We buy sports equipment by tender for a regional schools and leisure authority. We need a floor-standing table tennis ball launcher with two launching heads, so that pupils and club players can train without a partner.

1. Supply 2,000 machines a year, at no more than €600 each, delivered.
2. Use standard 40 mm balls of 2.7 g. Launch at 5 to 12 m/s, with top, back or side spin to choose from.
3. Send 30 to 70 balls a minute to either head or to both in turn, from a load of at least 90.
4. Standing behind the middle of a 2,740 x 1,525 mm table, the two heads together must cover the full width of the far end.
5. Set speed, rate and direction from a wired control unit. It stands by itself with a sloping face, and bears a hand leaning on it with 50 N.
6. Adjust each head's elevation from 5 to 35 degrees, and the launch height from 930 to 1,050 mm, without tools. Elevation must hold against 2 N m, and the machine must bear 200 N on top.
7. Weigh no more than 20 kg, roll on a hall floor, and stand on a 10 degree slope at full height.
8. Fit a storage bay 1,100 mm high, 650 mm deep and 500 mm wide, control unit apart.
9. Run from 220 V through an IEC 60320 C13 lead, rated at 150 W. Everything above the base must carry extra-low voltage only.
10. All drives must stop if the control unit is unplugged.
11. A user must be able to clear a jammed ball without tools and without reaching mains parts.
12. Work in dry, dusty halls at 10 to 35 °C.

The maker builds small sports appliances. Tooling must pay for itself in four years, and assembly is by hand at benches with ordinary hand tools.

**Design reasoning**

**What the ball and the hall ask for**

A ball weighs 0.026 N, so lifting balls is easy. The machine's own loads govern instead: 200 N on top, 2 N m at each head, and a tall column on a slope. The power limit bears on the launching drive, and the storage bay bears on the layout.

**Balls low, heads high**

A hopper above the heads would feed by gravity. A bowl and funnel for this load stand about 180 mm high. The lowered heads already reach about 990 mm, so the stack would be 1,170 mm, over the 1,100 mm bay. The hopper therefore sits low at the front, where it is also easier to fill.

The balls in the track stay behind for want of a push, so the hopper has to hold the 90 alone. At 177 mm wide it would hold about 80. It is about 230 mm wide and takes some 6.4 litres. If balls of 0.0335 litres fill 55% of that, it holds 6.4 x 0.55 / 0.0335 = 105; ninety need 47%.

Balls must then climb a column that changes length by 160 mm. A belt elevator would have to change length too. A queue of balls pushed from below does not care. At full height about 19 balls stand between the feeder and the top of the column: 19 x 0.026 = 0.49 N.

The feeder is a 160 mm acetal rotor with four pockets, carrying balls at 64 mm radius. The queue loads it with 0.49 x 0.064 = 0.03 N m. Its gearmotor gives 1.5 N m, or 23 N at a ball, which leaves plenty for friction and dented balls. At 40 rpm a quarter turn takes 0.375 s. A bevel pair on the rotor turns a rod with a spring finger, which keeps balls from bridging in the hopper's mouth.

**One wheel per head**

Two driven wheels in each barrel would set speed and spin separately. All rated loads with one wheel per head take 4.6 A at 24 V. Two more 1.4 A motors make 7.4 A, or 178 W, which is over the limit and dearer. Each head gets one 50 mm wheel and a fixed rubber pad.

With one side still, the ball leaves at half the rim speed. At 13,000 rpm that is π x 0.05 x 217 / 2 = 17 m/s, and 12 m/s needs about 9,200 rpm. The gap is 38.5 mm, so the ball is gripped over about 23 mm of travel. Reaching 12 m/s there takes 0.0027 x 12² / (2 x 0.023) = 8.5 N on average. The estimated nip force is 20 N at its peak but about 13 N on average. As the ball rolls along the pad, the wheel gives 5/6 of the 8.5 N, so its rubber needs a friction of 7.1 / 13 = 0.55. Clean rubber should give that; dusty rubber may need a narrower gap, so it has to be tested. The wheel's inertia supplies the burst and the 25 W motor restores the speed.

The price is that every ball spins. The barrel turns in PTFE bushes to eight detents 45 degrees apart, which chooses the spin's direction.

**Choosing a head without a second feeder**

The column ends in a fork. A sensor halts each ball there, and an acetal paddle sweeps it into one branch. Stroke by stroke, the branch's queue moves up by one ball. A stroke is 110 degrees at 600 degrees a second, or 0.18 s. Feeding one head repeatedly needs a return, a feed and a sweep: 0.18 + 0.375 + 0.18 = 0.74 s, or 81 balls a minute. In each barrel a thin leaf keeps the next ball off the wheel.

**Aiming**

Direction changes during play, so it is driven. Elevation, height and spin are set between drills, so they are manual, which saves motors and money.

The whole head box pans 20 degrees each way. The heads toe out by 4 degrees and stand 62 mm off centre. A head's own far corner lies at atan((762 - 62) / 2,740) = 14 degrees, so it needs about 10 degrees of pan. Balls pass through the hub, which is why the two bearings are thin 50 x 65 x 7 mm ones. A stepper drives a toothed sector at 5:1. About 1.3 kg of heads at 160 mm gives 0.033 kg m²; reaching 90 degrees a second in 0.15 s takes 0.35 N m, and the drive gives 1 N m.

Each head tilts from 0 to 40 degrees between two arms. A 48 mm knob squeezes one arm between fibre washers of about 6 mm mean radius. Only the inner face counts, since the outer one can turn the knob in its thread. At a friction of 0.35, 2 N m needs 2 / (0.35 x 0.0061) = 940 N. Turning the knob against its own washer and the M6 thread then takes about 2.0 + 0.6 = 2.6 N m, which is a hard twist for a hand and has to be tested; if it is too hard, the knob needs wings. A stock wire-helix hose carries balls across the moving joint.

**A column that neither drops nor turns**

Aluminium tubes of 45 and 48 mm slide in each other and still overlap by 100 mm at full height. A slit die-cast clamp closes an acetal liner on the upper tube. The load is 200 N plus about 45 N of column. A socket screw would need a key, so an M5 clamping lever draws the clamp shut. Its arm lies to the side, 20 mm below the lowered pan unit. At 2 N m, or 50 N at 40 mm, it pulls 2 / (0.2 x 0.005) = 2,000 N. A plain two-sided pinch at 0.15 friction would hold 600 N, though closing the collar uses some of it. When slack, the liner should still drag enough to carry the column, so that it doesn't fall on a hand; this has to be tested. Since wear and dust change that drag, a spring of about 45 N must carry the column. That is missed so far: a place and fixings for a spring that keeps its force over 160 mm have to be worked out.

A 22 mm steel rod behind the column stops it from turning and carries the head cables inside. Its guide is a slot, so rod and tube can't bind.

On top, four steel pillars take the 200 N from the lid to the head box's 4 mm floor. If that floor worked alone, 100 N at 52 mm on each side would give about 25 MPa, and 200 N over one end twice that, while ABS yields at about 40. The box's walls take much of this; how much has to be worked out.

**Weight where it helps**

The base plate is grey iron, sand cast, nearly 8 kg. Aluminium would be lighter and dearer, and would raise the centre of gravity. Casters stand wide at the rear and narrow at the front, under the hopper. At full height the centre of gravity is estimated 330 mm up and 100 mm inside the nearest tipping line, so the machine tips at about 17 degrees.

**Tooling for 8,000 machines**

Four years' output pays for moulds, but not for press tools on simple plates. Covers, track halves and boxes are moulded in ABS with walls of 2.5 to 3 mm and mostly 0.6 degrees of draft or more. Loaded supports and housings are glass-filled nylon. Where mould halves shut on each other at the track's mouths, the faces lean 3 degrees. Steel plates are cut by laser, and tubes are sawn from stock. One 3 mm folded steel chassis carries track, gearmotor and drive board, so the covers carry no drive loads.

Motors, power supply, bearings, bronze bushes, casters, hose, sensors and connectors are bought.

**Mains below, 24 V above**

The inlet, switch and enclosed supply stay in the base, and a moulded barrier parts their wiring from the rod and its cables. Three 5 mm cables climb inside the rod, with a loop below for the height and loops above for the pan. Each wheel motor has a free lead. The drives have power only while the control unit holds a run signal.

**Building and clearing it**

Casters, supply and chassis go on the plate first, then the track round its rotor, the case, deck and tubes. The pan unit slides in complete, followed by the head box, the fork and the lid with both heads. The side covers come last.

For a jam, one thumb screw frees the motor cover from its keyholes. Two more open a hatch at the track's lowest part. With the cover off, the rotor could start on a finger. The run signal therefore passes through a lever switch on the drive board, which a rib in the cover holds down; taking the cover off breaks the signal.

**Check against the brief**

1. Price: not costed; parts, tooling, labour and delivery have to be added up before release. One wheel per head, manual settings, laser-cut plates and stock tube serve it.
2. Speed: 3.9 to 17 m/s by wheel speed from 3,000 to 13,000 rpm; grip to be tested. Spin directions: met, eight.
3. Rate: 81 a minute to one head at full drive speeds, less with starts and stops, so 70 is to be tested. Load: met by estimate, with about 105 balls in the hopper besides the 30 in the track, which stay behind; to be tested.
4. Far end's width: met. Short, wide balls beside the net lie at the edge of the swing.
5. Control unit: it has 26 keys to set speed, rate and direction, but their software isn't in the model yet. Stand: met; it stands by itself and bears 50 N anywhere on its face. Beside a 44 mm leg, 50 N at a rear corner would tip it, so the leg is as wide as the case, 158 mm. The front edge overhangs the case's foot by 35 x sin 30 degrees = 17.5 mm, so the base reaches out 24 mm. Slots in the leg and its foot let the case's rear screws and their driver through. Even if only 44 mm of the leg, less a 7 mm slot, carry the 50 N on an arm of 24 mm, they see 50 x 24 / (37 x 1.5² / 6) = 86 MPa; the DC01 sheet yields at 140 or more.
6. Elevation: met, 0 to 40 degrees. Height: met, 912 to 1,072 mm with level barrels, set by the clamping lever. At 35 degrees the muzzles stand 125 x sin 35 degrees = 72 mm higher, so 984 mm is the lowest; whether 930 mm must hold there is a question for the buyer. Holding 2 N m and 200 N: to be tested.
7. Mass: met, 17.7 kg. Rolling: met, on four 44 mm swivel casters. Slope: tips at about 17 degrees by estimate; that and the hold of the two braked rear casters are to be tested.
8. Bay: met, about 990 x 535 x 420 mm when lowered and level, with both cables unplugged.
9. Supply: met, with a C14 inlet; 110 W of rated loads draw about 110 / 0.87 = 126 W from the mains. Above the base: met, 24 V.
10. Unplugged control: met for power, as the run signal ends and the motor rail opens. The wheels then coast; for how long has to be measured.
11. Jam: met at the feeder, where the chassis leaves 7.5 mm beside the supply's mains end, too little for a finger. Missed beyond it, where the feeder can at most back off the column's balls, and one that stays stuck needs tools. Thumb screws must replace the four under the head box and the two in the front cover, so that lid and fork come out by hand and a stick kept on the machine reaches column, fork and hoses; whether it frees every ball has to be tested. Since the lid then opens without tools, a switch under it must break the run signal too. Places for switch and stick have to be worked out, and so do threads and finger room for the front cover's screws, which sit in 7 mm wells beside the nose. So do the leads: the wheels' are nearly taut when the lid's 120 mm pillars clear the box, and the sensors' tie the fork to it.
12. Halls: covers are vented and joints unsealed; dust and heat to be tested.

Weak spots remain. There is no flat, spinless shot. Both wheel motors can't lie between the heads, so the barrels are turned one after the other. The queue would prop the column, so the feeder must run back two turns before it is lowered. There is a stop key but no separate emergency stop; the risk assessment must settle whether one is needed.

The model that follows still lacks the column's spring and the way to a stuck ball beyond the feeder, with its thumb screws, stick and lid switch. Each guards a hand or a target of the brief, so I hold back its release until all are in.

design.py (build123d, millimetres) builds the pieces and their assembly, and ends with product, the parts list, where each made piece names the folder of its shop programs. Its other words: bodies: what moves as one, the first standing still; joins: how the copies of a body hold; joints: a tree, each at 0 in the pose drawn; stops: copies that meet at the end of a range; couples: gears, screws, belts and cables; followers: pushed along until they touch; springs: their two ends; cables: drawn only; order: each copy with the way it comes from, and how far; show: about six seconds of the product at work; beside: lies by the product; bends: pressed aside as the other moves; yearly: how many are made in a year; spec: the ratings, loads, sizes and flows of such a product; drives: what moves each axis; tools: tool points with their payload. Part 1 of 5:

FILE: design.py
"""Twin-head table tennis launcher: hopper, pocket feeder, lift column, pan unit, distributor and two single-wheel heads."""

import functools
import math

from build123d import *


# The column stands on x = y = 0 and the barrels point to -y. Pieces of the base are drawn as seen from the side
# (X is the machine's y, Y the height above the floor); pieces of the distributor and the barrels as seen from the front.
SIDE, FRONT = Location(Plane.YZ), Location(Plane.XZ)

# ---- Common sizes
BALL_D, BORE_R, BEND_R = 40, 21.5, 60
WALL, STOUT_WALL, DRAFT, DEEP_DRAFT, CAST_DRAFT = 2.5, 3, 1, 0.6, 2.6
ROOT_R, SHUT_OFF = 1.25, 3  # inside corners of mouldings are rounded with half the wall; the lean of an edge at which the mould's halves shut on each other
GATE_RELIEF = (14, 0.85)  # width and gap of the relief in a lip that covers another moulding's gate
PIPE_R = BORE_R + WALL
PITCH = {3: 0.5, 4: 0.7, 5: 0.8, 6: 1.0, 10: 1.5}  # ISO 261 coarse threads
CLEAR = {2.9: 3.2, 3: 3.4, 3.5: 3.8, 4: 4.5, 5: 5.5, 6: 6.4}
PILOT = {2.9: 2.4, 3.5: 2.9}  # mouths of cored holes for thread-forming screws
BOSS_D, SMALL_BOSS_D = 7.5, 6.5

# ---- Base plate and casters
PLATE_UNDER, PLATE_PARTING, PLATE_TOP, PLATE_EDGE, PLATE_DRAFT = 71, 77, 88, 5, 2
PLATE_HALF = [(85, -281, 42), (85, -203, 22), (52, -178, 20), (52, -14, 25), (102, 38, 45), (198, 46, 20), (198, 100, 20), (52, 137, 40)]
PLATE_POCKETS = [[(-38, -80, 8), (38, -80, 8), (38, 92, 8), (-38, 92, 8)], [(-40, -268, 8), (40, -268, 8), (40, -240, 8), (-40, -240, 8)],
                 [(-38, -210, 8), (38, -210, 8), (38, -165, 8), (-38, -165, 8)], [(-38, -137, 8), (38, -137, 8), (38, -108, 8), (-38, -108, 8)]]
WING_POCKET = [(52, 18, 6), (92, 54, 8), (138, 58, 8), (138, 100, 8), (52, 122, 8)]
CASTERS = [(-68, -229), (68, -229), (-162, 80), (162, 80)]
CASTER_SWIVELS = (0, 0, 135, 135)
CASTER_SEAT, CASTER_BOSS_D, CASTER_STEM, CASTER_TAP, CASTER_DRILL = 65, 24, 11, 13, 16
CASTER_R, CASTER_TRAIL, CASTER_HALF, CASTER_GAP = 22, 16, 17, 7.5
FOOT_SCREWS = [(0, -225), (0, -151), (0, -95), (12, 110)]
PLATE_BREAK = 0.5  # the chamfer of the holes that open underneath

# ---- Centre case, side covers and deck
CASE_FRONT, CASE_REAR, CASE_TOP, CASE_HALF, CASE_NOSE_R, CASE_TAIL_R = -272, 130, 315, 30, 55, 12
COVER_FACE, COVER_EDGE, COVER_DRAFT, COVER_BOSS_END = 54, 8, 1.2, 40
COVER_SCREWS = [(-256, 104), (-250, 276), (113, 105), (115, 296)]
CASE_SCREWS = [(-256, 135), (-256, 245), (115, 210), (115, 272)]
WELL_D, WELL_BORE, CASE_FLOAT = 12.5, 8.6, 1.5  # the rear screws locate the case, and the front ones stand in slots that take up its shrinkage
STEP_PANEL, STEP_FACE = [(-80, 150, 12), (120, 150, 12), (120, 289, 12), (-80, 289, 12)], 59
MAIN_PANEL = [(122, 106, 15), (122, 191, 15), (-54, 191, 4), (-54, 308, 15), (-198, 308, 22), (-302, 106, 61)]
MAIN_FACE = 64
SHIELD, SHIELD_FACE = [(-67, 296, 9), (-190, 296, 10), (-190, 202, 34), (-119, 202, 30), (-119, 240, 4), (-67, 240, 9)], 70
BADGE_AT, BADGE_FACE, BADGE_R, BADGE_HOLE_R, LENS_R, LENS_T = (-150, 248), 75, 26, 21.5, 19, 2
VENT_AT, VENT_GRID, VENT_PITCH, VENT_SLOT = (70, 149), (3, 12), (22, 4.5), (18, 2.2)
MOTOR_PANEL, MOTOR_PANEL_FACE = [(-174, 152, 12), (42, 152, 12), (42, 268, 12), (-174, 268, 12)], 66
MOTOR_DOME_R, MOTOR_DOME_FACE, DOME_VENTS, DOME_VENT_R, DOME_VENT_D = 42, 92, 8, 19, 7
HATCH_AT, HATCH, HATCH_T = (-19, 211), (80, 77), 1
COVER_PEGS, COVER_SLIDE, PEG_WELL, PEG_SHOULDER, PEG_HEAD = [(-46, 224), (0, 211)], 7, (14, 10), (5.5, 3), (8.5, 2.4)  # the cover hangs on two DIN 923 screws in keyholes
THUMB_SCREW_AT = (-242, 193)
NAME_FIELD_AT, NAME_FIELD = (-154, 126), (118, 26)
INLET_Z, INLET_CUT = 130, (27.4, 31.4)  # IEC 60320 C14 with fuse drawer
SOCKET_Z, SOCKET_D = 186, 16  # GX16 circular connector
SWITCH_Z, SWITCH_CUT = 159.5, (12.9, 19.2)
BARRIER = [(126, 172), (98.5, 172), (98.5, 132.5), (73, 132.5)]  # a wall between the mains wiring and the rear rod with its harness
BARRIER_T, BARRIER_END, BARRIER_SCREW_AT = 3.2, -44, (88, 144)
DECK_TOP, DECK_HALF, DECK_REAR, DECK_TAIL_R = 365, 29, 116, 14
DECK_SCREWS = [-65, 50]
STIR_SOCKET_D, STIR_SOCKET_TOP, STIR_GUIDE_END, ROD_COLLAR_TOP, ROD_GUIDE_END = 30, 385, 350, 373, 352

# ---- Chassis and supply
CHASSIS_X, CHASSIS_T, CHASSIS_BEND_R = 24.5, 3, 3
CHASSIS_BACK = CHASSIS_X + CHASSIS_T
CHASSIS_FRONT, CHASSIS_REAR, CHASSIS_TOP, CHASSIS_CHAMFER = -265, 124, 302, 42
FOOT_SPANS, FOOT_END, TAB_W, TAB_END = [(-242, -74), (98, 124)], -14, 44, -10
SUPPLY, SUPPLY_Y, SUPPLY_SEAT, SUPPLY_PAD, SUPPLY_ARCH = (97, 159, 30), 11, 94, (50, 18), 128  # enclosed 150 W supply, 159 x 97 x 30
TONGUE_FRONT, TONGUE_FOOT = 78.5, 112  # parts the supply's mains terminals from the side that the user opens
SUPPLY_SCREWS = [(x, SUPPLY_Y + SUPPLY[1] / 2 - 78) for x in (-16.5, 16.5)]  # its two bottom holes, 33 apart and 78 from the terminals' end
SUPPLY_PADS = [(0, -50), (0, SUPPLY_SCREWS[0][1]), (0, 66)]
SUPPLY_SCREW_L, SUPPLY_ENTRY, SUPPLY_SINK_D = 16, 2.5, 6.5  # the supply takes 3 mm of screw at most
SUPPLY_SCREW_SEAT = SUPPLY_SEAT + SUPPLY_ENTRY - SUPPLY_SCREW_L
SOCKET_NOTCH_W, SOCKET_NOTCH_Z = 36, 270
GROMMETS, GROMMET_D, EARTH_AT, EARTH_TAG_T, EARTH_WASHER = [(70, 283), (-9, 149)], 22, (108, 132), 0.8, (4.3, 8, 0.5)
DRIVE_BOARD, DRIVE_BOARD_AT, BOARD_T, STANDOFF_L, STANDOFF_HOLE = (92, 110), (66, 195), 1.6, 8, 4.2
DRIVE_BOARD_HOLES = [(x, y) for x in (-41, 41) for y in (-50, 50)]
COVER_SWITCH_AT, COVER_SWITCH_H = (96, 195), 7.2  # on the drive board; its height with the lever held down
BOARD_PLUGS = {"left head": -22, "pan": 2, "right head": 24, "supply": 20, "feeder": 38, "sensors": -18, "control": -36}  # along the edges, from the board's middle
HARNESS_PLUG_Y, PLUG_PEG, PLUG_PEGS = 43.5, (3, 5.82), {"left head": [0], "pan": [-2.35, 2.35], "right head": [0]}  # Micro-Fit 3.0 headers 43045 and their snap-in pegs

# ---- Feeder
FEEDER_AT, NECK_Y = (-122, 210), -186
TRACK_R = FEEDER_AT[0] - NECK_Y
ROTOR_R, ROTOR_HALF, POCKETS, ROTOR_HUB_R, ROTOR_HUB = 80, 4.5, 4, 8.5, (-6.2, 12.3)  # the queue rests on its rim and pockets, and follows it both ways
BEVEL_MODULE, CROWN_Z, STIR_Z, BEVEL_BACKLASH, CROWN_R, CROWN_FACE = 1, 32, 16, 0.14, 17, 5.8  # a bevel wheel on the rotor turns the agitator
GEAR_ROOM_R, GEAR_ROOM_END, GEAR_WINDOW_HALF = 27, 17.5, 7.5
SLOT_R, SLOT_HALF, RAMP = 81.5, 6.5, 45
SHAFT_D, SHAFT_FLAT, SHAFT_ENDS, JOURNAL_D, SHAFT_SCREW_X = 12, 4.5, (-16, 20.5), 8, 9.5
BUSH_L, BUSH_WALL, BUSH_GRIP, BUSH_LIP, DRIVE_BUSH_X = 8, 2, 0.08, 1.2, 12.5  # each bush is shut in between a lip and the rotor's hub
SOCKET_FLOOR, CHANNEL_TOP, LOCK_Z, LOCK_L = 284, 304, 294, 10  # a screw's tip locks each tube, flush with its bore
CHANNEL = [(-230, CHANNEL_TOP + 1, 0), (-230, 158, 40), (-178, 111, 40), (-74, 111, 5), (-74, 127, 3), (-46, 127, 10), (42, 212, 30), (42, CHANNEL_TOP + 1, 0)]
CHANNEL_SCREWS = [(-221, 290), (-152, 295), (-34, 288), (34, 288), (-205, 149), (-84, 119), (24, 222)]
JAM_SPAN, JAM_PLAY, JAM_EAR_R, JAM_EAR = (38, 90, 225, 295), 0.25, 76, (20, 18)  # radii and angles of the hatch at the track's lowest part
SENSOR_REACH, SENSOR_T, SENSOR_WINDOW = 28, 1.6, 6
COUNT_ALONG, COUNT_SEAT, INDEX_EYE, INDEX_SEAT = 75, 28, (-87, 271), 17
FEEDER_MOTOR_D, FEEDER_MOTOR_PCD, FEEDER_MOTOR_L = 37, 31, 57  # 37 mm spur gearbox with a 6 mm D shaft
STIR_X, STIR_D, STIR_HOLE, STIR_FLAT, STIR_GROOVE = 11, 6, 9, 2.5, 11
STIR_ARM_Z, STIR_BEND_R, STIR_ARM, STIR_CHAMFER, STIR_SPRING = 460, 9, 24, 0.5, (8, 40, 12)  # the spring finger sweeps the funnel's mouth, 13 mm from its axis
STIR_TEETH, STIR_HUB_D, STIR_HUB_TOP, STIR_SCREW_UP, STIR_KEY_HOLE = (11.8, 15.8), 12, 26.3, 22, 6  # heights above the feeder's axis
STIR_STEP, STIR_BUSH_UP, STIR_BUSH, STIR_RIB_END = 11.1, 26.6, (10, 4), 3.5  # the footstep stays clear of the gate on the pinion's small end
STIR_FOOT = FEEDER_AT[1] + STIR_STEP

# ---- Hopper: rows of height, front, rear, half width at the rear, half width at the front, fullness
NECK_D, NECK_WALL, NECK_TOP, SPIGOT_L = 50, 1.5, 386, 20
HOPPER = [(NECK_TOP, -211, -161, 25, 25, 2), (412, -212, -160, 26, 26, 2), (427, -215, -155, 30, 30, 2), (435, -222, -134, 41, 38, 2.2), (441, -235, -98, 58, 48, 2.7),
          (451, -257, -68, 82, 64, 3.4), (467, -291, -57, 110, 91, 4.2), (490, -335, -55, 117, 100, 4.8), (510, -361, -54, 118, 102, 5), (535, -368, -53, 119, 103, 5), (564, -370, -52, 120, 104, 5)]
HOPPER_TOP, RIM_DROP, RIM_LIP, RIM_T = HOPPER[-1][0], 14, 5, 3

# ---- Column
LOWER_TUBE, UPPER_TUBE, ROD = (48, 1.3), (45, 1.2), (22, 1.5)  # diameter, wall
LOWER_TUBE_TOP, UPPER_TUBE_FOOT = 610, 410
ROD_Y, ROD_FLOAT, TUBE_LEAD_IN = 90, 1.5, (0.7, 2.5)  # the rod floats fore and aft in its guide, so it can't bind against the tube
PIN_D, TUBE_PIN_Z, ROD_PIN_Z, ROD_PIN_L = 3, 691, 702, 12  # tube and rod are bonded in a jig that holds them parallel, and pinned
LIFT_DOWN, LIFT_UP = 60, 100
STOP_COLLAR, STOP_COLLAR_LIP, HARNESS_D, HARNESS_HOLE = (30, 12), (-3, -0.5), 12, 18
ROD_FOOT = ROD_GUIDE_END - LIFT_UP - STOP_COLLAR[1]
CLAMP_H, CLAMP_WALL, CLAMP_EAR, CLAMP_EAR_T, CLAMP_SLIT, CLAMP_SCREW_X = 30, 4, 40, 7, 3, -33.5
CLAMP_SPOT, CLAMP_LIP, NET_SOCKET, NET_SOCKET_Y = (9.5, 0.3), 1.5, (22, 32), -41
CLAMP_LEVER_L, CLAMP_LEVER_ARM = 20, 45
LINER_T, LINER_GAP, CLAMP_SPRUNG, CLAMP_DOG = 1.6, 4, 0.2, (2.5, 1.1)

# ---- Pan unit, heights above the floor
PAN_NECK, PAN_SKIRT, PAN_FLOOR, PAN_RIM = LOWER_TUBE_TOP + CLAMP_H / 2 + LIFT_DOWN, 697, 707, 746
PAN_R, PAN_BOX_HALF, PAN_BOX_REAR, PAN_NECK_R = 42, 30, 112, 25.2
PAN_BEARING, PAN_BEARINGS = (50, 65, 7), (714, 727)  # ISO 15 size 6810
PAN_SEAT_TOP = PAN_BEARINGS[1] + PAN_BEARING[2]
HUB_FOOT, HUB_FLANGE, HUB_TOP, HUB_FLANGE_R, HUB_SHOULDER_R, HUB_PCD, HUB_PILOT_R = 710.5, 736, 742, 30.5, 25.9, 55, 23.5
SNAP_RING, GROOVE_W = (48.8, 53.4, 1.5), 1.6  # flat snap ring SW 50: groove, outside, thickness
KEEPER_R, KEEPER_ANGLES = 35, (0, 90, 180)
MODULE, SECTOR_Z, IDLER_Z, PINION_Z, SECTOR_TEETH, GEAR_W, BACKLASH = 0.8, 90, 54, 18, 21, 5, 0.06  # every landing point is approached from the left
IDLER_Y = MODULE * (SECTOR_Z + IDLER_Z) / 2
STEPPER_Y = IDLER_Y + MODULE * (IDLER_Z + PINION_Z) / 2
IDLER_PIN_D, IDLER_PLAY, IDLER_HUB_TOP, FLAG_R, FLAG_END = 8, 0.15, 751, 17, 735
PINION_BORE, PINION_HUB_D, PINION_FOOT, PINION_TEETH, PINION_SCREW_Z = 5, 12, 733.5, (741, 748), 737
PAN_RANGE, PAN_STOP, PAN_STOP_Z, PAN_STOP_FACE = 20, 25, 738.5, 43.5
STOP_NUT_SEAT, STOP_NUT_HALF, EAR_R, EAR_SPAN, EAR_FOOT = 38.65, 4.6, (33, 37.5), 28, 735  # the sector's ears meet the corners of an M5 nut
HOME_SEAT, HOME_SCREW_AT = 728, (FLAG_R - SENSOR_REACH, IDLER_Y)
PLATFORM_TOP, PLATFORM_HALF, PLATFORM_REAR, PLATFORM_R, PLATFORM_HOLE_R = 757, 35, 158, 44, 32
PLATFORM_SCREWS, PLATFORM_BOSS_END, SMALL_WELL = [(-23, STEPPER_Y), (23, STEPPER_Y)], 744, (10, 6.4)
STEPPER, STEPPER_PITCH, STEPPER_PILOT = (42, 40), 31, 22  # NEMA 17
STEPPER_PLATE_T, STEPPER_PLATE_REAR, STEPPER_PLATE_SCREWS = 2, 127, [(-14, 117), (14, 117)]  # motor and pinion lift out on this plate
STEPPER_FACE = PLATFORM_TOP + STEPPER_PLATE_T
STEPPER_LEAD_AT, STEPPER_LEAD_SLOT, LOOP_EXITS, ROD_SOCKET_FOOT = (24, 73), (5.5, 15), [(-16.5, 69.5), (16.5, 69.5)], 692
HOOD_FRONT, HOOD_REAR, HOOD_HALF, HOOD_STEP, HOOD_TOP, HOOD_TOP_REAR, HOOD_TOP_HALF = 60, 150, 30, 802, 830, 118, 25
HOOD_SCREWS, HOOD_POST_TOP, HOOD_VENTS = [(-17, 136), (17, 136)], 789, (9, 5, 2.2, 16)  # count, pitch, width, height

# ---- Head box and distributor
BOX_FOOT, BOX_TOP, BOX, BOX_CORNER, BOX_EDGE, BOX_BEAD_Y = 763, 887, (197, 80), 12, 9, 27
BOX_FLOOR, BOX_FACE = BOX_FOOT + 4, BOX[1] / 2 + 0.3
LID_TOP, LID_DROP, LID_LIP = BOX_TOP + STOUT_WALL, 3, 2.2
HEAD_X, TOE_OUT = 62, 4
LOOP_ENTRIES, WHEEL_LEADS, HEAD_CABLE_D = [(-68, -20), (68, -20)], [(-58, 860), (58, 860)], 5
CABLE_HOLE, LEAD_HOLE = 15, 10  # they pass Micro-Fit 3.0 plugs of six and of two poles
MOTOR_PLUGS, MOTOR_PLUG_Z, MOTOR_PLUG = [(-70, -30), (70, -30), (48, -30)], 803, (7, 8.5, 25)  # of both wheels and the gate
FORK_FOOT, FORK_TOP, FORK_CENTRE, FORK_ROOF_Z, FORK_ROOF_HALF = 765.5, BOX_TOP + 2.5, 851, 800, 35
GATE_Z, GATE_L, GATE_T, GATE_HALF, GATE_HUB_R, GATE_SWING, GATE_SHAFT_D, GATE_FLAT = 831, 49, 3, 9, 5, 55, 6, 2.2
FORK = [(-70, 769, 8), (-91, 800, 15), (-91, 885, 2), (91, 885, 2), (91, 800, 15), (70, 769, 8)]
FORK_SCREWS, FORK_BOSS_END = [(-62, 778), (62, 778), (-24, 876), (24, 876)], 9
GATE_SENSORS, GATE_SENSOR_SEAT = [(x, GATE_Z + 8.5 + SENSOR_REACH) for x in (-10.5, 10.5)], 24
QUEUE_EYE, QUEUE_LEAN = (0, 796), 120  # the feeder halts each ball here, anywhere from 789 to 801; the gate then sweeps it off the queue into one branch
PAWL_T, PAWL_W, PAWL_ANGLE, PAWL_REACH, PAWL_SEAT, PAWL_TIP, PAWL_SCREW_BACK = 0.2, 10, 41, 32, 28.5, 11, 6  # a leaf in each branch holds its balls up
GATE_WINDOW_D, GATE_LEAD_AT, GATE_MOTOR_D, GATE_MOTOR_PCD, GATE_MOTOR_L = 32, (27, 838), 25, 17, 52
GATE_PLATE_R, GATE_PLATE_T, GATE_PLATE_FOOT = 46.5, 2, 780
COUPLING, COUPLING_D, FLAG_Y = (-5, 27, 38.8), 10, 34  # tip, shoulder and end of the gate shaft
NOSE_Z, DRUM_R, DRUM_FACE, NOSE_FACE = 816, 51.5, 66, 134
NOSE_HALF, NOSE_TOP, NOSE_FOOT, CHIN_HALF, CHIN_FOOT, CHIN_FACE = 29.5, 848, 783, 18, 770, 124
NOSE_PLINTH, NOSE_FIELD, FIELD_DEPTH, CHIN_FLUTES = (1.6, 2), (46, 50), 0.4, (7, 4, 1.4, 4.4)  # the flutes: count, pitch, width, height
NOSE_SCREWS, NOSE_VENTS, NOSE_VENT_Y = [(-36.5, 798), (36.5, 798)], (9, 4.2, 2, 30), 90  # count, pitch, width, length

# ---- Heads: the support stands on the lid; the barrel's sizes run forward from the tilt axis
PIVOT_AHEAD, PIVOT_UP, TILT, TILT_RANGE = 70, 82, 2, 40
SUPPORT_L, SUPPORT_T, SUPPORT_COLLAR, SUPPORT_SCREWS = 76, 4, 14, [(x, y) for x in (-21, 21) for y in (-24, 24)]
ARM_IN, ARM_OUT, ARM_TOE, ARM_HEAD_R, ARM_PAD = 31.5, 36, 20, 19, 5
TRIM, TRIM_T, TRIM_SINK = [(-9, 5, 3), (32, 5, 2), (-46, 81, 4)], 3, 1
TRIM_GATE, TRIM_GATE_W = ((TRIM[0][0] + TRIM[1][0]) / 2, TRIM[0][1]), 3  # the trim's recess is relieved at its gate
TILT_STOP, TILT_STOP_W = (15, 21), 8  # a lug on each cheek, in a notch of the arm's head
DUCT_R, DUCT_ROOT_R, DUCT_BORE_R, DUCT_BEND, DUCT_PITCH, DUCT_SEAT = 25, 23.2, 22.25, 56, 3.6, -6  # 1 3/4 in hose on a wire helix, 44.5 x 50
SUPPORT_INSERT, PIVOT_INSERT = (5.6, 6), (8, 6.8)  # hole and length of heat-set inserts M4 (6.3 over the knurl) and M6 (8.7)
RING_R, RING_REAR, RING_FRONT, CHEEK, LUG_W, RING_WEB = 37.5, -15, 22, 30.5, 18, (5.5, 9)
RING_SCREW_R, RING_SCREW_ANGLES = 32, (62, 118, 242, 298)
ROLL_BUSH_R, ROLL_FLANGE_R, ROLL_BUSH_L, ROLL_BUSH_SEAT = 26.5, 28, 10, 18
BAND_R, BAND_FRONT = 36, 32
DETENT_R, DETENT_BALL, DETENT_DEPTH, DIMPLE_D, SPINS = 32.7, 4, 9, 3.4, 8
ROLL_STOP_R, ROLL_STOP_D, ROLL_STOP_L, ROLL_STOP_IN = 28.8, 2, 10, 2
ROLL_RANGE = (-270, 45)  # eight spins; the motor passes under the barrel, so its lead never winds on
COLLAR_R, COLLAR_REAR, COLLAR_T, COLLAR_HUB_R, COLLAR_FRONT, COLLAR_SCREW_Z, COLLAR_ROOT_R = 37, 32.6, 4, 28, 44, 40.3, 0.9
BARREL_D, BARREL_PLAY, BARREL_BORE, BARREL_REAR, MUZZLE, BARREL_GROOVE = 50, 0.1, 42, 9.3, 125, 19.4
WHEEL_AHEAD, WHEEL_R, WHEEL_HALF, WHEEL_RIM_R, WHEEL_WEB, BALL_GAP = 82, 25, 6.5, 21.5, (-3.5, -1), 38.5  # tyre and pad of 60 Shore A nip the ball with about 20 N
PAD, PAD_T, PAD_FLAT, PAD_PLATE, PAD_PLATE_T, PAD_SCREWS = (13, 24), 4, 24.5, (16, -29, 37.5), 3, (-23.5, 33.5)  # from the wheel's axis toward the rear
LEAF_T, LEAF_W, LEAF_ROOT, LEAF_CREST, LEAF_LIP = 0.15, 8, 30, (18, 17.5), 1.6  # a leaf holds the next ball back from the wheel: its crest lies behind the nip and off the axis
TYRE_BORE_R, RIM_HALF, RIM_BORE_R, TYRE_KEYS, TYRE_KEY_R, TYRE_KEY_D = 15.8, 4.5, 19.4, 12, 17.7, 2.4  # the rubber wraps the rim and runs through the web
WHEEL_UP = BALL_GAP - (PAD_FLAT - PAD_T) + WHEEL_R
WHEEL_WINDOW, WINDOW_CORNER = (24, 46), 6
SADDLE_R, SADDLE_IN, SADDLE_OUT, SADDLE_SPAN, SADDLE_DROP, SADDLE_SCREWS = 32, 25, 29.2, (-32, 25), 54, (10, -19)
MOTOR_FACE, MOTOR_D, MOTOR_L, MOTOR_PCD, MOTOR_SHAFT, MOTOR_NOSE_R = 12, 35.8, 43, 25, 3.175, 1  # 500-size motor in a drawn can
POT_R, POT_END, POT_WALL, POT_SCREW_R, POT_SCREW_ANGLES, WHEEL_LEAD_D = 25, 62, 2, 20.8, (90, 210, 330), 4
GUARD_FACE, GUARD_WALL, GUARD_SCREW_R, GUARD_SCREW_ANGLES, GUARD_FOOT, GUARD_CAP = -11, 2, 28, (18, 90, 162), -10, (17, -15)
ARBOR_AF, ARBOR_END, ARBOR_TIP, ARBOR_SCREW_Z, MOTOR_FLAT = 8, 8.5, -12, 5.5, 1.2
LEVER_AT, LEVER_L, LEVER_STEM, LEVER_GRIP = (-4.5, 29.5), 47, 5, (10, 22)
LEVER_SEAT, LEVER_BOSS = 18, 10
KNOB_R, KNOB_HUB, KNOB_SKIRT, KNOB_FACE, DIAL_R, DIAL_T, DIAL_TICKS, DIAL_STEP = 24, ARM_OUT + 1, 41, 55, 21, 1.5, 17, 10
FRICTION_WASHER = (6.4, 18, 1)

# ---- Control box
CONTROL, CONTROL_H, CONTROL_CORNER, CONTROL_LEAN, CONTROL_YAW, CONTROL_AT = (158, 108), 35, 6, 30, -25, (-171, -87)
CONTROL_PLATE_T, LEG_FOOT, TOE_GAP, TOE_L = 1.5, 22, 1, 22  # the toe lies on the floor and reaches past the case's overhanging front edge
LEG_SLOT = (7, 10, 2)  # width, and how far it is drawn out in the leg and in its foot; the rear screws and their driver pass there
PANEL, PANEL_T, PANEL_Y = (144, 94), 0.5, 54
CONTROL_BOARD, CONTROL_BOARD_Z = (148, 98), 21.5
CONTROL_SCREWS = [(x, PANEL_Y + y) for x in (-69.5, 69.5) for y in (-44, 44)]
KEY_D, KEY_TOP, KEY_FOOT, MAT_T = 7, CONTROL_H + 2, CONTROL_BOARD_Z + 7.1, 1.2
KEYS = [(12 * k, 17) for k in range(-5, 6)] + [(x, 31) for x in (-18, 0, 18)] + [(x, y) for x in (-44, 62) for y in (37, 48, 63, 74)] + [(-16, 58), (16, 58), (26, 78), (26, 89)]  # all keys of one size
DIGIT = (13, 19.4)
DIGITS = [(x, y) for x in (-60, 46) for y in (43, 68)] + [(x, 83) for x in (-21.5, -8, 5.5)]
MAT_POSTS = [(-32, 31), (32, 31), (-32, 66), (32, 58)]
CONTROL_LEAD_X, CONTROL_LEAD_Z, CONTROL_LEAD_D, CONTROL_PLUG_Y = -13, 5.2, 5.5, 68


# ---------------------------------------------------------------- sketches and features
def polar(r, angle, centre=(0, 0)):
    return centre[0] + r * math.cos(math.radians(angle)), centre[1] + r * math.sin(math.radians(angle))


def upward(face):
    return face if face.normal_at().Z > 0 else -face


def outline(corners):
    """A closed sketch through corners (x, y) or (x, y, radius)."""
    turns = []
    for before, here, after in zip(corners[-1:] + corners[:-1], corners, corners[1:] + corners[:1]):
        p, r = Vector(here[:2]), here[2] if len(here) > 2 else 0
        a, b = (Vector(before[:2]) - p).normalized(), (Vector(after[:2]) - p).normalized()
        half = math.radians(a.get_angle(b)) / 2
        turns.append((p + a * (r / math.tan(half)), p + (a + b).normalized() * (r / math.sin(half) - r), p + b * (r / math.tan(half))) if r else (p,))
    edges = []
    for turn, following in zip(turns, turns[1:] + turns[:1]):
        if len(turn) == 3:
            edges.append(Edge.make_three_point_arc(*turn))
        if (following[0] - turn[-1]).length > 1e-6:
            edges.append(Edge.make_line(turn[-1], following[0]))
    return upward(Face(Wire(edges)))


def oblong(x0, x1, y0, y1, r=0):
    return outline([(x0, y0, r), (x1, y0, r), (x1, y1, r), (x0, y1, r)])


def centred(size, at=(0, 0), r=0):
    return oblong(at[0] - size[0] / 2, at[0] + size[0] / 2, at[1] - size[1] / 2, at[1] + size[1] / 2, r)


def slot(d, more, at=(0, 0)):
    """A round of diameter d, drawn out along X by so much."""
    right, left = ([polar(d / 2, turn + a, polar(more / 2, turn, at)) for a in (-90, 0, 90)] for turn in (0, 180))
    return upward(Face(Wire([Edge.make_three_point_arc(*right), Edge.make_line(right[2], left[0]), Edge.make_three_point_arc(*left), Edge.make_line(left[2], right[0])])))


def disc(r, at=(0, 0)):
    return Face(Wire.make_circle(r, Plane((*at, 0))))


def hexagon(af):
    return outline([polar(af / math.sqrt(3), 60 * k) for k in range(6)])


def wedge(r0, r1, a0, a1, at=(0, 0)):
    """Part of a ring, from angle a0 to a1."""
    outer, inner = ([polar(r, a, at) for a in (a0, (a0 + a1) / 2, a1)] for r in (r1, r0))
    return upward(Face(Wire([Edge.make_three_point_arc(*outer), Edge.make_line(outer[2], inner[2]), Edge.make_three_point_arc(*inner[::-1]), Edge.make_line(inner[0], outer[0])])))


def d_shape(r, flat):
    """A round with one flat, which looks to +X."""
    half = math.sqrt(r * r - flat * flat)
    return upward(Face(Wire([Edge.make_three_point_arc((flat, half), (-r, 0), (flat, -half)), Edge.make_line((flat, -half), (flat, half))])))


def inset(face, by):
    return upward(Face(face.outer_wire().offset_2d(-by))) if by else face


def tooth_half(module, pitch_r, r, backlash):
    """Half the angle that an involute tooth of 20 degrees takes up at radius r."""
    involute, base_r = lambda a: math.tan(a) - a, pitch_r * math.cos(math.radians(20))
    return math.degrees((math.pi * module / 2 - backlash) / (2 * pitch_r) + involute(math.radians(20)) - involute(math.acos(min(base_r / r, 1))))


def toothed(flank, teeth, first, count=None, hub_r=0):
    """Teeth through (radius, half angle) at root, pitch and tip, the first on the angle given. With count: a sector of so many, closed on hub_r."""
    edges, ends = [], []
    for k in range(count or teeth):
        rise, fall = ([polar(r, first + k * 360 / teeth + side * half) for r, half in flank] for side in (-1, 1))
        edges += [Edge.make_three_point_arc(*rise), Edge.make_line(rise[2], fall[2]), Edge.make_three_point_arc(*fall[::-1])]
        ends.append((rise[0], fall[0]))
    edges += [Edge.make_line(a[1], b[0]) for a, b in zip(ends, ends[1:] + ([] if count else ends[:1]))]
    if count:
        back = [polar(hub_r, first + k * 360 / teeth) for k in (count + 1, (count - 1) / 2, -2)]
        edges += [Edge.make_line(ends[-1][1], back[0]), Edge.make_three_point_arc(*back), Edge.make_line(back[2], ends[0][0])]
    return upward(Face(Wire(edges)))


def gear(teeth, first=0, count=None, hub_r=0):
    pitch_r = MODULE * teeth / 2
    return toothed([(r, tooth_half(MODULE, pitch_r, r, BACKLASH)) for r in (pitch_r - 1.25 * MODULE, pitch_r, pitch_r + MODULE)], teeth, first, count, hub_r)


def bevel_gear(teeth, mate, first, levels):
    """Straight bevel teeth for shafts at right angles, between two levels above their apex."""
    cone, slant = math.atan2(teeth, mate), BEVEL_MODULE * math.hypot(teeth, mate) / 2
    back = slant * math.tan(cone)
    flank = [(math.tan(cone + math.atan(rise * BEVEL_MODULE / slant)), tooth_half(BEVEL_MODULE, back, back + rise * BEVEL_MODULE, BEVEL_BACKLASH - fuller) / math.cos(cone))
             for rise, fuller in ((-1.25, 0.15), (0, 0), (1, 0))]
    return Solid.make_loft([toothed([(z * spread, half) for spread, half in flank], teeth, first).outer_wire().moved(Pos(Z=z)) for z in levels], ruled=True)


def pad(sketch, z0, z1, draft=0, edge=0, mode=Mode.ADD, on=Location()):
    """Extrudes sketches from level z0 to z1. They narrow by draft, and the far edge is rounded."""
    way, solids = math.copysign(1, z1 - z0), []
    for face in sketch if isinstance(sketch, list) else sketch.faces():
        solid = extrude(face.moved(Pos(Z=z0)), abs(z1 - z0), dir=(0, 0, way), mode=Mode.PRIVATE).solid()
        if draft:
            solid = solid.draft([f for f in solid.faces() if abs(f.normal_at().Z) < 0.5], Plane((0, 0, z0), z_dir=(0, 0, way)), draft)
        if edge:
            solid = solid.fillet(edge, [e for e in solid.edges() if abs((e @ 0).Z - z1) + abs((e @ 0.5).Z - z1) < 1e-4])
        solids.append(solid.moved(on))
    return add(solids, mode=mode)


def pocket(sketch, z0, z1, draft=0, edge=0, on=Location()):
    pad(sketch, z0, z1, draft, edge, Mode.SUBTRACT, on)


def bosses(places, d, z0, z1, draft=DEEP_DRAFT, mode=Mode.ADD, on=Location()):
    """Round bosses, d across at z0, that narrow toward z1."""
    tip, way = d / 2 - abs(z1 - z0) * math.tan(math.radians(draft)), (0, 0, math.copysign(1, z1 - z0))
    planes = [Plane((*at, z0), z_dir=way) for at in places]
    add([(Solid.make_cone(d / 2, tip, abs(z1 - z0), p) if draft else Solid.make_cylinder(d / 2, abs(z1 - z0), p)).moved(on) for p in planes], mode=mode)


def holes(places, d, z0, z1, draft=0, on=Location()):
    bosses(places, d, z0, z1, draft, Mode.SUBTRACT, on)


def pilots(places, screw, z0, z1):
    """Cored holes for thread-forming screws that enter at z0."""
    holes(places, PILOT[screw], z0, z1, DEEP_DRAFT)


def d_hole(d, flat, ends):
    """A moulded hole for a shaft with a flat: it fits at z = 0 and opens toward both ends."""
    for end in ends:
        more = 0.02 + abs(end) * math.tan(math.radians(DEEP_DRAFT))
        pocket(d_shape(d / 2 + more, flat + more), end, 0, DEEP_DRAFT)


def turned(profile, mode=Mode.ADD, on=Location()):
    """Revolves a profile of (radius, z) or (radius, z, corner radius) about Z."""
    add(revolve(outline(list(profile)).moved(FRONT), Axis.Z, mode=Mode.PRIVATE).moved(on), mode=mode)


def rooted_bosses(places, d, floor, top, r=ROOT_R / 2):
    """Bosses that stand on a floor with a rounded root."""
    way, foot = math.copysign(1, top - floor), d / 2 + r + 0.05
    for at in places:
        turned([(0, floor - way), (foot, floor - way), (foot, floor), (d / 2, floor, r), (d / 2 - abs(top - floor) * math.tan(math.radians(DEEP_DRAFT)), top), (0, top)], on=Pos(*at))


def groove(d, z0, z1):
    turned([(d / 2, z0), (d, z0), (d, z1), (d / 2, z1)], Mode.SUBTRACT)


def facing(at, way):
    """The place at a point whose Z looks that way."""
    return Location(Plane(at, z_dir=way))


def tapped(at, out, d, depth, drilled):
    """A blind thread from a face that looks "out", with the tap drill and its point under it."""
    core = (d - PITCH[d]) / 2
    turned([(0, 1), (d / 2, 1), (d / 2, -depth), (core, -depth), (core, -drilled), (0, -drilled - 0.6 * core)], Mode.SUBTRACT, facing(at, out))


def shell(steps, wall):
    """A moulded shell of steps (sketch, z0, z1, draft, edge), open at the first one's z0."""
    for step in steps:
        pad(*step)
    for sketch, z0, z1, draft, edge in steps:
        way, lean, back = math.copysign(1, z1 - z0), math.radians(draft), wall + 0.5
        pocket(inset(sketch, wall / math.cos(lean) - back * math.tan(lean)), z0 - way * back, z1 - way * wall, draft, max(edge - wall, 0.6) if edge else 0)


def wells(places, sizes, z0, z1, screw, floor=WALL):
    """Hollow posts from z0 to z1; the screw goes in at z0 and bears on the floor at z1."""
    way, taper = math.copysign(1, z1 - z0), 2 * abs(z1 - z0) * math.tan(math.radians(DEEP_DRAFT))
    bosses(places, sizes[0] + taper, z0, z1)
    holes(places, sizes[1] + taper, z0 - way * 2, z1 - way * floor, DEEP_DRAFT)
    holes(places, CLEAR[screw], z1 - way * (floor + 1), z1 + way)


def round_corners(where, r=ROOT_R):
    """Rounds the sharp inside corners whose middle lies at a place that "where" accepts."""
    sides, corners = {}, []
    for face in faces():
        for edge in face.edges():
            sides.setdefault(edge, []).append((face, edge))
    for (first, edge), (second, _) in (pair for pair in sides.values() if len(pair) == 2):
        if where(at := edge @ 0.5) and first.normal_at(at).cross(second.normal_at(at)).dot(edge % 0.5) < -0.5:
            corners.append(edge)
    fillet(corners, r)


def round_roots(levels, r=ROOT_R):
    """Rounds the roots of the walls that stand on these levels."""
    round_corners(lambda at: any(abs(at.Z - z) < 1e-4 for z in levels), r)


def leaf_side(t, steps, radius):
    """A strip from the side. Its face runs from the origin along X through steps of (length, turn that follows), and its metal lies to the left."""
    at, heading, faces = (0, 0), 0, ([], [])
    for length, turn in steps:
        end = polar(length, heading, at)
        for off, edges in zip((0, t), faces):
            edges.append(Edge.make_line(polar(off, heading + 90, at), polar(off, heading + 90, end)))
        side = math.copysign(1, turn)
        r = radius + t * (turn > 0)
        centre = polar(r, heading + side * 90, end)
        for off, edges in zip((0, t), faces if turn else ()):
            edges.append(Edge.make_three_point_arc(*(polar(r - side * off, heading - side * 90 + a, centre) for a in (0, turn / 2, turn))))
        at, heading = polar(r, heading - side * 90 + turn, centre), heading + turn
    return upward(Face(Wire([*faces[0], *faces[1], Edge.make_line((0, 0), (0, t)), Edge.make_line(at, polar(t, heading + 90, at))])))


def pipe(path, r, side=0, mode=Mode.ADD):
    """Sweeps a round along a flat path; side 1 or -1 gives only the half on that side of the path's plane."""
    start, across = path @ 0, (path % 0).cross(Vector(0, 0, 1)) * r
    half = lambda: Wire([Edge.make_three_point_arc(start - across, start + Vector(0, 0, side * r), start + across), Edge.make_line(start + across, start - across)])
    return sweep(Face(half() if side else Wire.make_circle(r, Plane(start, x_dir=across, z_dir=path % 0))), path, mode=mode)


# ---------------------------------------------------------------- base
def mirrored(half):
    return half + [(-x, *rest) for x, *rest in half[::-1]]


def make_base_plate(drilled=True):
    with BuildPart() as plate:
        pad(outline(mirrored(PLATE_HALF)), PLATE_PARTING, PLATE_TOP, PLATE_DRAFT, PLATE_EDGE)
        pad(outline(mirrored(PLATE_HALF)), PLATE_PARTING, PLATE_UNDER, PLATE_DRAFT, 2)
        wings = [WING_POCKET, [(-x, *rest) for x, *rest in WING_POCKET]]
        pocket([outline(p) for p in PLATE_POCKETS + wings], PLATE_UNDER - 1, PLATE_PARTING, 2 * PLATE_DRAFT, 2)
        bosses(CASTERS, CASTER_BOSS_D, PLATE_UNDER + 1, CASTER_SEAT, 10)
        pad([centred(SUPPLY_PAD, at, 6) for at in SUPPLY_PADS], PLATE_TOP - 1, SUPPLY_SEAT, 10)
        if drilled:
            for at in CASTERS:
                tapped((*at, CASTER_SEAT), (0, 0, -1), 10, CASTER_TAP, CASTER_DRILL)
            holes(FOOT_SCREWS, 5, PLATE_TOP + 1, CASTER_SEAT)
            holes(SUPPLY_SCREWS, CLEAR[3], SUPPLY_SEAT + 1, CASTER_SEAT)
            holes(SUPPLY_SCREWS, SUPPLY_SINK_D, CASTER_SEAT, SUPPLY_SCREW_SEAT)
            for places, d, face in ((FOOT_SCREWS, 5, PLATE_UNDER), (SUPPLY_SCREWS, SUPPLY_SINK_D, PLATE_PARTING)):
                holes(places, d + 2 * PLATE_BREAK, face, face + 2 * PLATE_BREAK, 45)
    return plate.part


def make_caster_stem():
    with BuildPart() as stem:
        turned([(0, -30), (3.5, -30), (3.5, -11), (5, -11), (5, CASTER_STEM), (0, CASTER_STEM)])
        pad(hexagon(12), -7, 0)
    return stem.part


CASTER_AXLE = Pos(0, -CASTER_TRAIL, CASTER_R - CASTER_SEAT) * SIDE


def make_caster_hood():
    with BuildPart() as hood:
        turned([(0, -48), (CASTER_GAP - 1.2, -48), (CASTER_GAP - 1.2, -11.05, 1), (0, -11.05)])
        pad(disc(CASTER_R - 4), 0.5 - CASTER_GAP, CASTER_GAP - 0.5, on=CASTER_AXLE)
        pad(wedge(CASTER_R - 5, CASTER_R + 1.5, 20, 185), 0.6 - CASTER_GAP, CASTER_GAP - 0.6, on=CASTER_AXLE)
        pad(wedge(CASTER_R + 0.6, CASTER_R + 2.1, 15, 190), 1 - CASTER_HALF, CASTER_HALF - 1, on=CASTER_AXLE)
        holes([(0, 0)], 7.1, -8, -30.1)
        holes([(0, 0)], 8.1, -CASTER_HALF, CASTER_HALF, on=CASTER_AXLE)
    return hood.part


def make_caster_pedal():
    with BuildPart() as pedal:
        pad(wedge(CASTER_R + 2.1, CASTER_R + 3.6, 128, 152), -CASTER_GAP, CASTER_GAP)
        pad(oblong(-CASTER_R - 9, 3 - CASTER_R, 16, 18.2, 0.8), -CASTER_GAP, CASTER_GAP)
    return pedal.part


def make_caster_wheels():
    with BuildPart() as wheels:
        half = [(4, CASTER_GAP - 0.4), (8, CASTER_GAP - 0.4), (8, CASTER_GAP), (CASTER_R, CASTER_GAP, 1), (CASTER_R, CASTER_HALF, 2.5), (CASTER_R - 5, CASTER_HALF), (CASTER_R - 6, CASTER_HALF - 1), (0, CASTER_HALF)]
        turned(half + [(r, -z, *rest) for r, z, *rest in half[::-1]])
    return wheels.part


STANDOFFS = [(DRIVE_BOARD_AT[0] + x, DRIVE_BOARD_AT[1] + y) for x, y in DRIVE_BOARD_HOLES]
FEEDER_MOTOR_SCREWS = [polar(FEEDER_MOTOR_PCD / 2, a, FEEDER_AT) for a in (0, 120, 180, 300)]
JAM_ENDS = [(Pos(*FEEDER_AT) * Rot(Z=angle), side) for angle, side in zip(JAM_SPAN[2:], (-1, 1))]
JAM_SCREWS = [tuple((end * Pos(JAM_EAR_R, side * JAM_EAR[1] * 0.6)).position)[:2] for end, side in JAM_ENDS]
STIR_KEY_AT = (FEEDER_AT[0], FEEDER_AT[1] + STIR_SCREW_UP)
CHASSIS_THREADS = CHANNEL_SCREWS + CASE_SCREWS + COVER_PEGS + JAM_SCREWS + [THUMB_SCREW_AT, EARTH_AT, BARRIER_SCREW_AT]
CHASSIS_TABS = [(y - TAB_W / 2, y + TAB_W / 2) for y in DECK_SCREWS]
CHASSIS_LOW, CHASSIS_HIGH = PLATE_TOP + CHASSIS_T + CHASSIS_BEND_R, CASE_TOP - STOUT_WALL - CHASSIS_T - CHASSIS_BEND_R


def chassis_web():
    """The upright of the chassis between its bends, with the holes that the laser cuts."""
    with BuildSketch() as web:
        Polygon((CHASSIS_FRONT, CHASSIS_LOW + 20), (CHASSIS_FRONT + 20, CHASSIS_LOW + 20), (CHASSIS_FRONT + 20, CHASSIS_LOW + 4), (CHASSIS_REAR, CHASSIS_LOW + 4), (CHASSIS_REAR, CHASSIS_TOP - 18),
                (CHASSIS_REAR - 18, CHASSIS_TOP - 18), (CHASSIS_REAR - 18, CHASSIS_TOP), (CHASSIS_FRONT + CHASSIS_CHAMFER - 6, CHASSIS_TOP), (CHASSIS_FRONT + CHASSIS_CHAMFER - 6, CHASSIS_TOP - CHASSIS_CHAMFER),
                (CHASSIS_FRONT, CHASSIS_TOP - CHASSIS_CHAMFER), align=None)
        add([oblong(a, b, CHASSIS_LOW, CHASSIS_LOW + 5) for a, b in FOOT_SPANS] + [oblong(a, b, CHASSIS_TOP - 1, CHASSIS_HIGH) for a, b in CHASSIS_TABS])
        (_, front), (rear, _) = FOOT_SPANS
        add(outline([(front, PLATE_UNDER), (rear, PLATE_UNDER), (rear, TONGUE_FOOT, 4), (TONGUE_FRONT, TONGUE_FOOT, 2), (TONGUE_FRONT, SUPPLY_ARCH, 2), (front, SUPPLY_ARCH, 4)]), mode=Mode.SUBTRACT)
        add(wedge(*(size + side * 0.5 for size, side in zip(JAM_SPAN, (-1, 1, -1, 1))), FEEDER_AT), mode=Mode.SUBTRACT)
        add([centred((SOCKET_NOTCH_W, 100), (y, SOCKET_NOTCH_Z + 50), 4) for y in (NECK_Y, 0)], mode=Mode.SUBTRACT)
        for places, d in (([FEEDER_AT], 12.3), (FEEDER_MOTOR_SCREWS, CLEAR[3]), (GROMMETS, GROMMET_D), ([COVER_SCREWS[2]], 9), ([STIR_KEY_AT], STIR_KEY_HOLE)):
            with Locations(*places):
                Circle(d / 2, mode=Mode.SUBTRACT)
    return web.sketch


def make_chassis():
    across = Location(Plane((0, 0, 0), x_dir=(0, 0, 1), z_dir=(-1, 0, 0)))
    inner, outer, centre = CHASSIS_BEND_R, CHASSIS_BEND_R + CHASSIS_T, CHASSIS_X - CHASSIS_BEND_R
    with BuildPart() as chassis:
        pad(chassis_web(), CHASSIS_X, CHASSIS_BACK)
        for a, b in FOOT_SPANS:
            pad([wedge(inner, outer, -90, 0, (centre, CHASSIS_LOW)), oblong(FOOT_END, centre, PLATE_TOP, PLATE_TOP + CHASSIS_T)], -a, -b, on=across)
        for a, b in CHASSIS_TABS:
            pad([wedge(inner, outer, 0, 90, (centre, CHASSIS_HIGH)), oblong(TAB_END, centre, CHASSIS_HIGH + inner, CHASSIS_HIGH + outer)], -a, -b, on=across)
        holes(CHASSIS_THREADS, 4, CHASSIS_X - 1, CHASSIS_BACK + 1)
        holes(STANDOFFS, STANDOFF_HOLE, CHASSIS_X - 1, CHASSIS_BACK + 1)
        holes(FOOT_SCREWS, CLEAR[5], PLATE_TOP - 1, PLATE_TOP + CHASSIS_T + 1, on=SIDE.inverse())
        holes([(0, y) for y in DECK_SCREWS], 4, CHASSIS_HIGH, CASE_TOP, on=SIDE.inverse())
    return chassis.part


def make_mains_barrier():
    (rear, high), (wall, _), (_, low), (front, _) = BARRIER
    h, lug = BARRIER_T / 2, CHASSIS_X - WALL
    with BuildPart() as barrier:
        pad(outline([(rear, high - h), (rear, high + h), (wall - h, high + h, 4), (wall - h, low + h, 1), (front, low + h), (front, low - h), (wall + h, low - h, 4), (wall + h, high - h, 1)]), CHASSIS_X, BARRIER_END, DEEP_DRAFT)
        pad(oblong(BARRIER_SCREW_AT[0] - 8, wall, low, BARRIER_SCREW_AT[1] + 8, 1), CHASSIS_X, lug, DRAFT)
        holes([BARRIER_SCREW_AT], CLEAR[4], CHASSIS_X, lug)
    return barrier.part


def case_outline(foot=PLATE_TOP, foot_r=0):
    return outline([(CASE_FRONT, foot, foot_r), (CASE_REAR, foot, foot_r), (CASE_REAR, CASE_TOP, CASE_TAIL_R), (CASE_FRONT, CASE_TOP, CASE_NOSE_R)])


REAR_WALL = SIDE.inverse() * Pos(0, CASE_REAR, 0) * Rot(0, 0, 180) * FRONT

TOP_HOLES = [((0, NECK_Y), NECK_D + 0.6), ((STIR_X, FEEDER_AT[0]), STIR_D + 4), ((0, 0), LOWER_TUBE[0] + 1.6), ((0, ROD_Y), STOP_COLLAR[0] + 3)] + [((0, y), CLEAR[4]) for y in DECK_SCREWS]


def rear_openings():
    return [centred(INLET_CUT, (0, INLET_Z)), disc(SOCKET_D / 2 + 0.1, (0, SOCKET_Z)), centred(SWITCH_CUT, (0, SWITCH_Z))]


def make_centre_case():
    opening = inset(case_outline(PLATE_TOP - 20), STOUT_WALL - CASE_HALF * math.tan(math.radians(DEEP_DRAFT)))
    with BuildPart() as case:
        for side in (-1, 1):
            pad(case_outline(), 0, side * CASE_HALF, DEEP_DRAFT)
        for side in (-1, 1):
            pocket(opening, side * CASE_HALF, 0, DEEP_DRAFT)
        with BuildSketch() as webs:
            add([centred((50, 17), (x + math.copysign(16, x), y), 3) for x, y in COVER_SCREWS + CASE_SCREWS])
            add(inset(case_outline(), STOUT_WALL / 2), mode=Mode.INTERSECT)
        extrude(amount=WALL / 2, both=True)
        wells(COVER_SCREWS, (11, 7.4), 0, -COVER_BOSS_END, 3.5)
        wells(CASE_SCREWS[2:], (WELL_D, WELL_BORE), 0, CHASSIS_X, 4)
        wells(CASE_SCREWS[:2], (WELL_D + CASE_FLOAT, WELL_BORE + CASE_FLOAT), 0, CHASSIS_X, 4)
        pocket([slot(CLEAR[4], CASE_FLOAT, at) for at in CASE_SCREWS[:2]], CHASSIS_X - WALL, CHASSIS_X)
        for at, d in TOP_HOLES:
            holes([at], d, CASE_TOP + 1, CASE_TOP - STOUT_WALL - 1, on=SIDE.inverse())
        pocket(rear_openings(), 1, -STOUT_WALL - 1, on=REAR_WALL)
    return case.part


def cover_tray(side):
    return inset(case_outline(foot_r=6), 0.4), side * CASE_HALF, side * COVER_FACE, COVER_DRAFT, COVER_EDGE


def make_badge_cover():
    with BuildPart() as cover:
        shell([cover_tray(-1), (outline(STEP_PANEL), 1 - COVER_FACE, -STEP_FACE, 42, 4), (outline(MAIN_PANEL), 1 - COVER_FACE, -MAIN_FACE, 38, 5),
               (outline(SHIELD), 1 - MAIN_FACE, -SHIELD_FACE, 32, 4), (disc(BADGE_R + 3, BADGE_AT), 1 - SHIELD_FACE, -BADGE_FACE, 22, 0)], STOUT_WALL)
        round_roots([-COVER_FACE, -STEP_FACE, -MAIN_FACE, -SHIELD_FACE, STOUT_WALL - BADGE_FACE])
        rooted_bosses(COVER_SCREWS, BOSS_D, STOUT_WALL - COVER_FACE, -COVER_BOSS_END)
        pilots(COVER_SCREWS, 3.5, -COVER_BOSS_END, STOUT_WALL - COVER_FACE - 0.5)
        holes([BADGE_AT], 2 * BADGE_HOLE_R, -BADGE_FACE - 1, STOUT_WALL - BADGE_FACE + 0.1)
        with BuildSketch(Plane.XY.offset(-MAIN_FACE)):
            with Locations(VENT_AT), GridLocations(*VENT_PITCH, *VENT_GRID):
                SlotOverall(*VENT_SLOT)
        extrude(amount=STOUT_WALL, mode=Mode.SUBTRACT)
    return cover.part


def make_badge_ring():
    with BuildPart() as ring:
        turned([(LENS_R - 2, -2), (BADGE_HOLE_R - 0.05, -2), (BADGE_HOLE_R - 0.05, 0), (BADGE_R, 0), (BADGE_R - 0.02, 1), (BADGE_R - 1.2, 3, 1.2), (LENS_R + 0.05, 3), (LENS_R + 0.05, 3 - LENS_T - 0.5), (LENS_R - 2, 3 - LENS_T - 0.5)])
    return ring.part


def make_badge_lens():
    with BuildPart() as lens:
        with BuildSketch():
            Circle(LENS_R)
        extrude(amount=LENS_T)
    return lens.part


def make_motor_cover():
    with BuildPart() as cover:
        shell([cover_tray(1), (outline(MOTOR_PANEL), COVER_FACE - 1, MOTOR_PANEL_FACE, 18, 4), (disc(MOTOR_DOME_R, FEEDER_AT), MOTOR_PANEL_FACE - 1, MOTOR_DOME_FACE, 4, 8)], STOUT_WALL)
        floor = CHASSIS_BACK + PEG_SHOULDER[1] - 0.2
        for y, z in COVER_PEGS:
            middle = (y + COVER_SLIDE / 2, z)
            pad(slot(PEG_WELL[0] + 0.7, COVER_SLIDE, middle), MOTOR_PANEL_FACE - 1.5, CHASSIS_BACK, DEEP_DRAFT)
            pocket(slot(PEG_WELL[1] + 0.7, COVER_SLIDE, middle), MOTOR_PANEL_FACE, floor, DEEP_DRAFT)
            pocket([slot(PEG_SHOULDER[0] + 0.3, COVER_SLIDE, middle), disc(PEG_HEAD[0] / 2 + 0.3, (y + COVER_SLIDE, z))], floor, CHASSIS_BACK)
        bosses([THUMB_SCREW_AT], 9.5, COVER_FACE - 1, CHASSIS_BACK)
        round_roots([COVER_FACE, MOTOR_PANEL_FACE])
        round_roots([COVER_FACE - STOUT_WALL, MOTOR_PANEL_FACE - STOUT_WALL], ROOT_R / 2)
        pad(centred((8, 2), COVER_SWITCH_AT), COVER_FACE - 1, CHASSIS_X + STANDOFF_L + BOARD_T + COVER_SWITCH_H + 0.1, DEEP_DRAFT)  # holds the cover switch down
        holes([THUMB_SCREW_AT], CLEAR[4] + 0.6, CHASSIS_BACK - 1, COVER_FACE + 1, DEEP_DRAFT)
        pocket(centred((HATCH[0] + 0.4, HATCH[1] + 0.4), HATCH_AT, 3), MOTOR_PANEL_FACE, MOTOR_PANEL_FACE - HATCH_T / 2)
        pocket(centred(NAME_FIELD, NAME_FIELD_AT, 3), COVER_FACE, COVER_FACE - 0.6)
        holes([FEEDER_AT] + [polar(DOME_VENT_R, k * 360 / DOME_VENTS, FEEDER_AT) for k in range(DOME_VENTS)], DOME_VENT_D, MOTOR_DOME_FACE + 1, MOTOR_DOME_FACE - STOUT_WALL - 1)
    return cover.part


def make_side_panel():
    with BuildPart() as panel:
        with BuildSketch():
            RectangleRounded(*HATCH, 3)
        extrude(amount=HATCH_T)
    return panel.part


def make_deck():
    plan = outline([(-DECK_HALF, NECK_Y - DECK_HALF, DECK_HALF), (DECK_HALF, NECK_Y - DECK_HALF, DECK_HALF), (DECK_HALF, DECK_REAR, DECK_TAIL_R), (-DECK_HALF, DECK_REAR, DECK_TAIL_R)])
    stirrer, under, guide = (STIR_X, FEEDER_AT[0]), DECK_TOP - WALL, Pos(0, ROD_Y) * Rot(Z=90)
    with BuildPart() as deck:
        shell([(plan, CASE_TOP, DECK_TOP, DEEP_DRAFT, 2.8), (disc(STIR_SOCKET_D / 2 - 0.4, stirrer), DECK_TOP - 1, STIR_SOCKET_TOP, DRAFT, 2)], WALL)
        bosses([stirrer], STIR_D + 5.5, STIR_SOCKET_TOP - 1, STIR_GUIDE_END)
        for end in (ROD_GUIDE_END, ROD_COLLAR_TOP):
            pad(slot(ROD[0] + 5.5, 2 * ROD_FLOAT), under + 1, end, DEEP_DRAFT, on=guide)
        wells([(0, y) for y in DECK_SCREWS], (WELL_D, WELL_BORE), DECK_TOP - 1, CASE_TOP, 4)
        round_roots([under, DECK_TOP])
        holes([stirrer], STIR_D + 0.85, STIR_GUIDE_END, STIR_SOCKET_TOP, 0.5)
        pocket(slot(ROD[0] + 0.6, 2 * ROD_FLOAT), ROD_GUIDE_END, ROD_COLLAR_TOP, 0.55, on=guide)
        holes([(0, NECK_Y)], NECK_D + 0.2, DECK_TOP + 1, under - 0.5)
        holes([(0, 0)], LOWER_TUBE[0] + 0.2, DECK_TOP + 1, under - 0.5)
    return deck.part


# ---------------------------------------------------------------- feeder
RAMP_START = polar(TRACK_R, RAMP - 90, FEEDER_AT)


def on_ramp(along, off=0):
    return polar(off, RAMP - 90, polar(along, RAMP, RAMP_START))


COUNT_EYE, COUNT_SCREW_AT, INDEX_SCREW_AT = on_ramp(COUNT_ALONG), on_ramp(COUNT_ALONG, -SENSOR_REACH), (INDEX_EYE[0] - SENSOR_REACH, INDEX_EYE[1])
TUBE_LOCKS = [((y, LOCK_Z), d / 2 - wall + LOCK_L) for y, d, wall in ((NECK_Y, NECK_D, NECK_WALL), (0, *LOWER_TUBE))]  # place, height of the boss
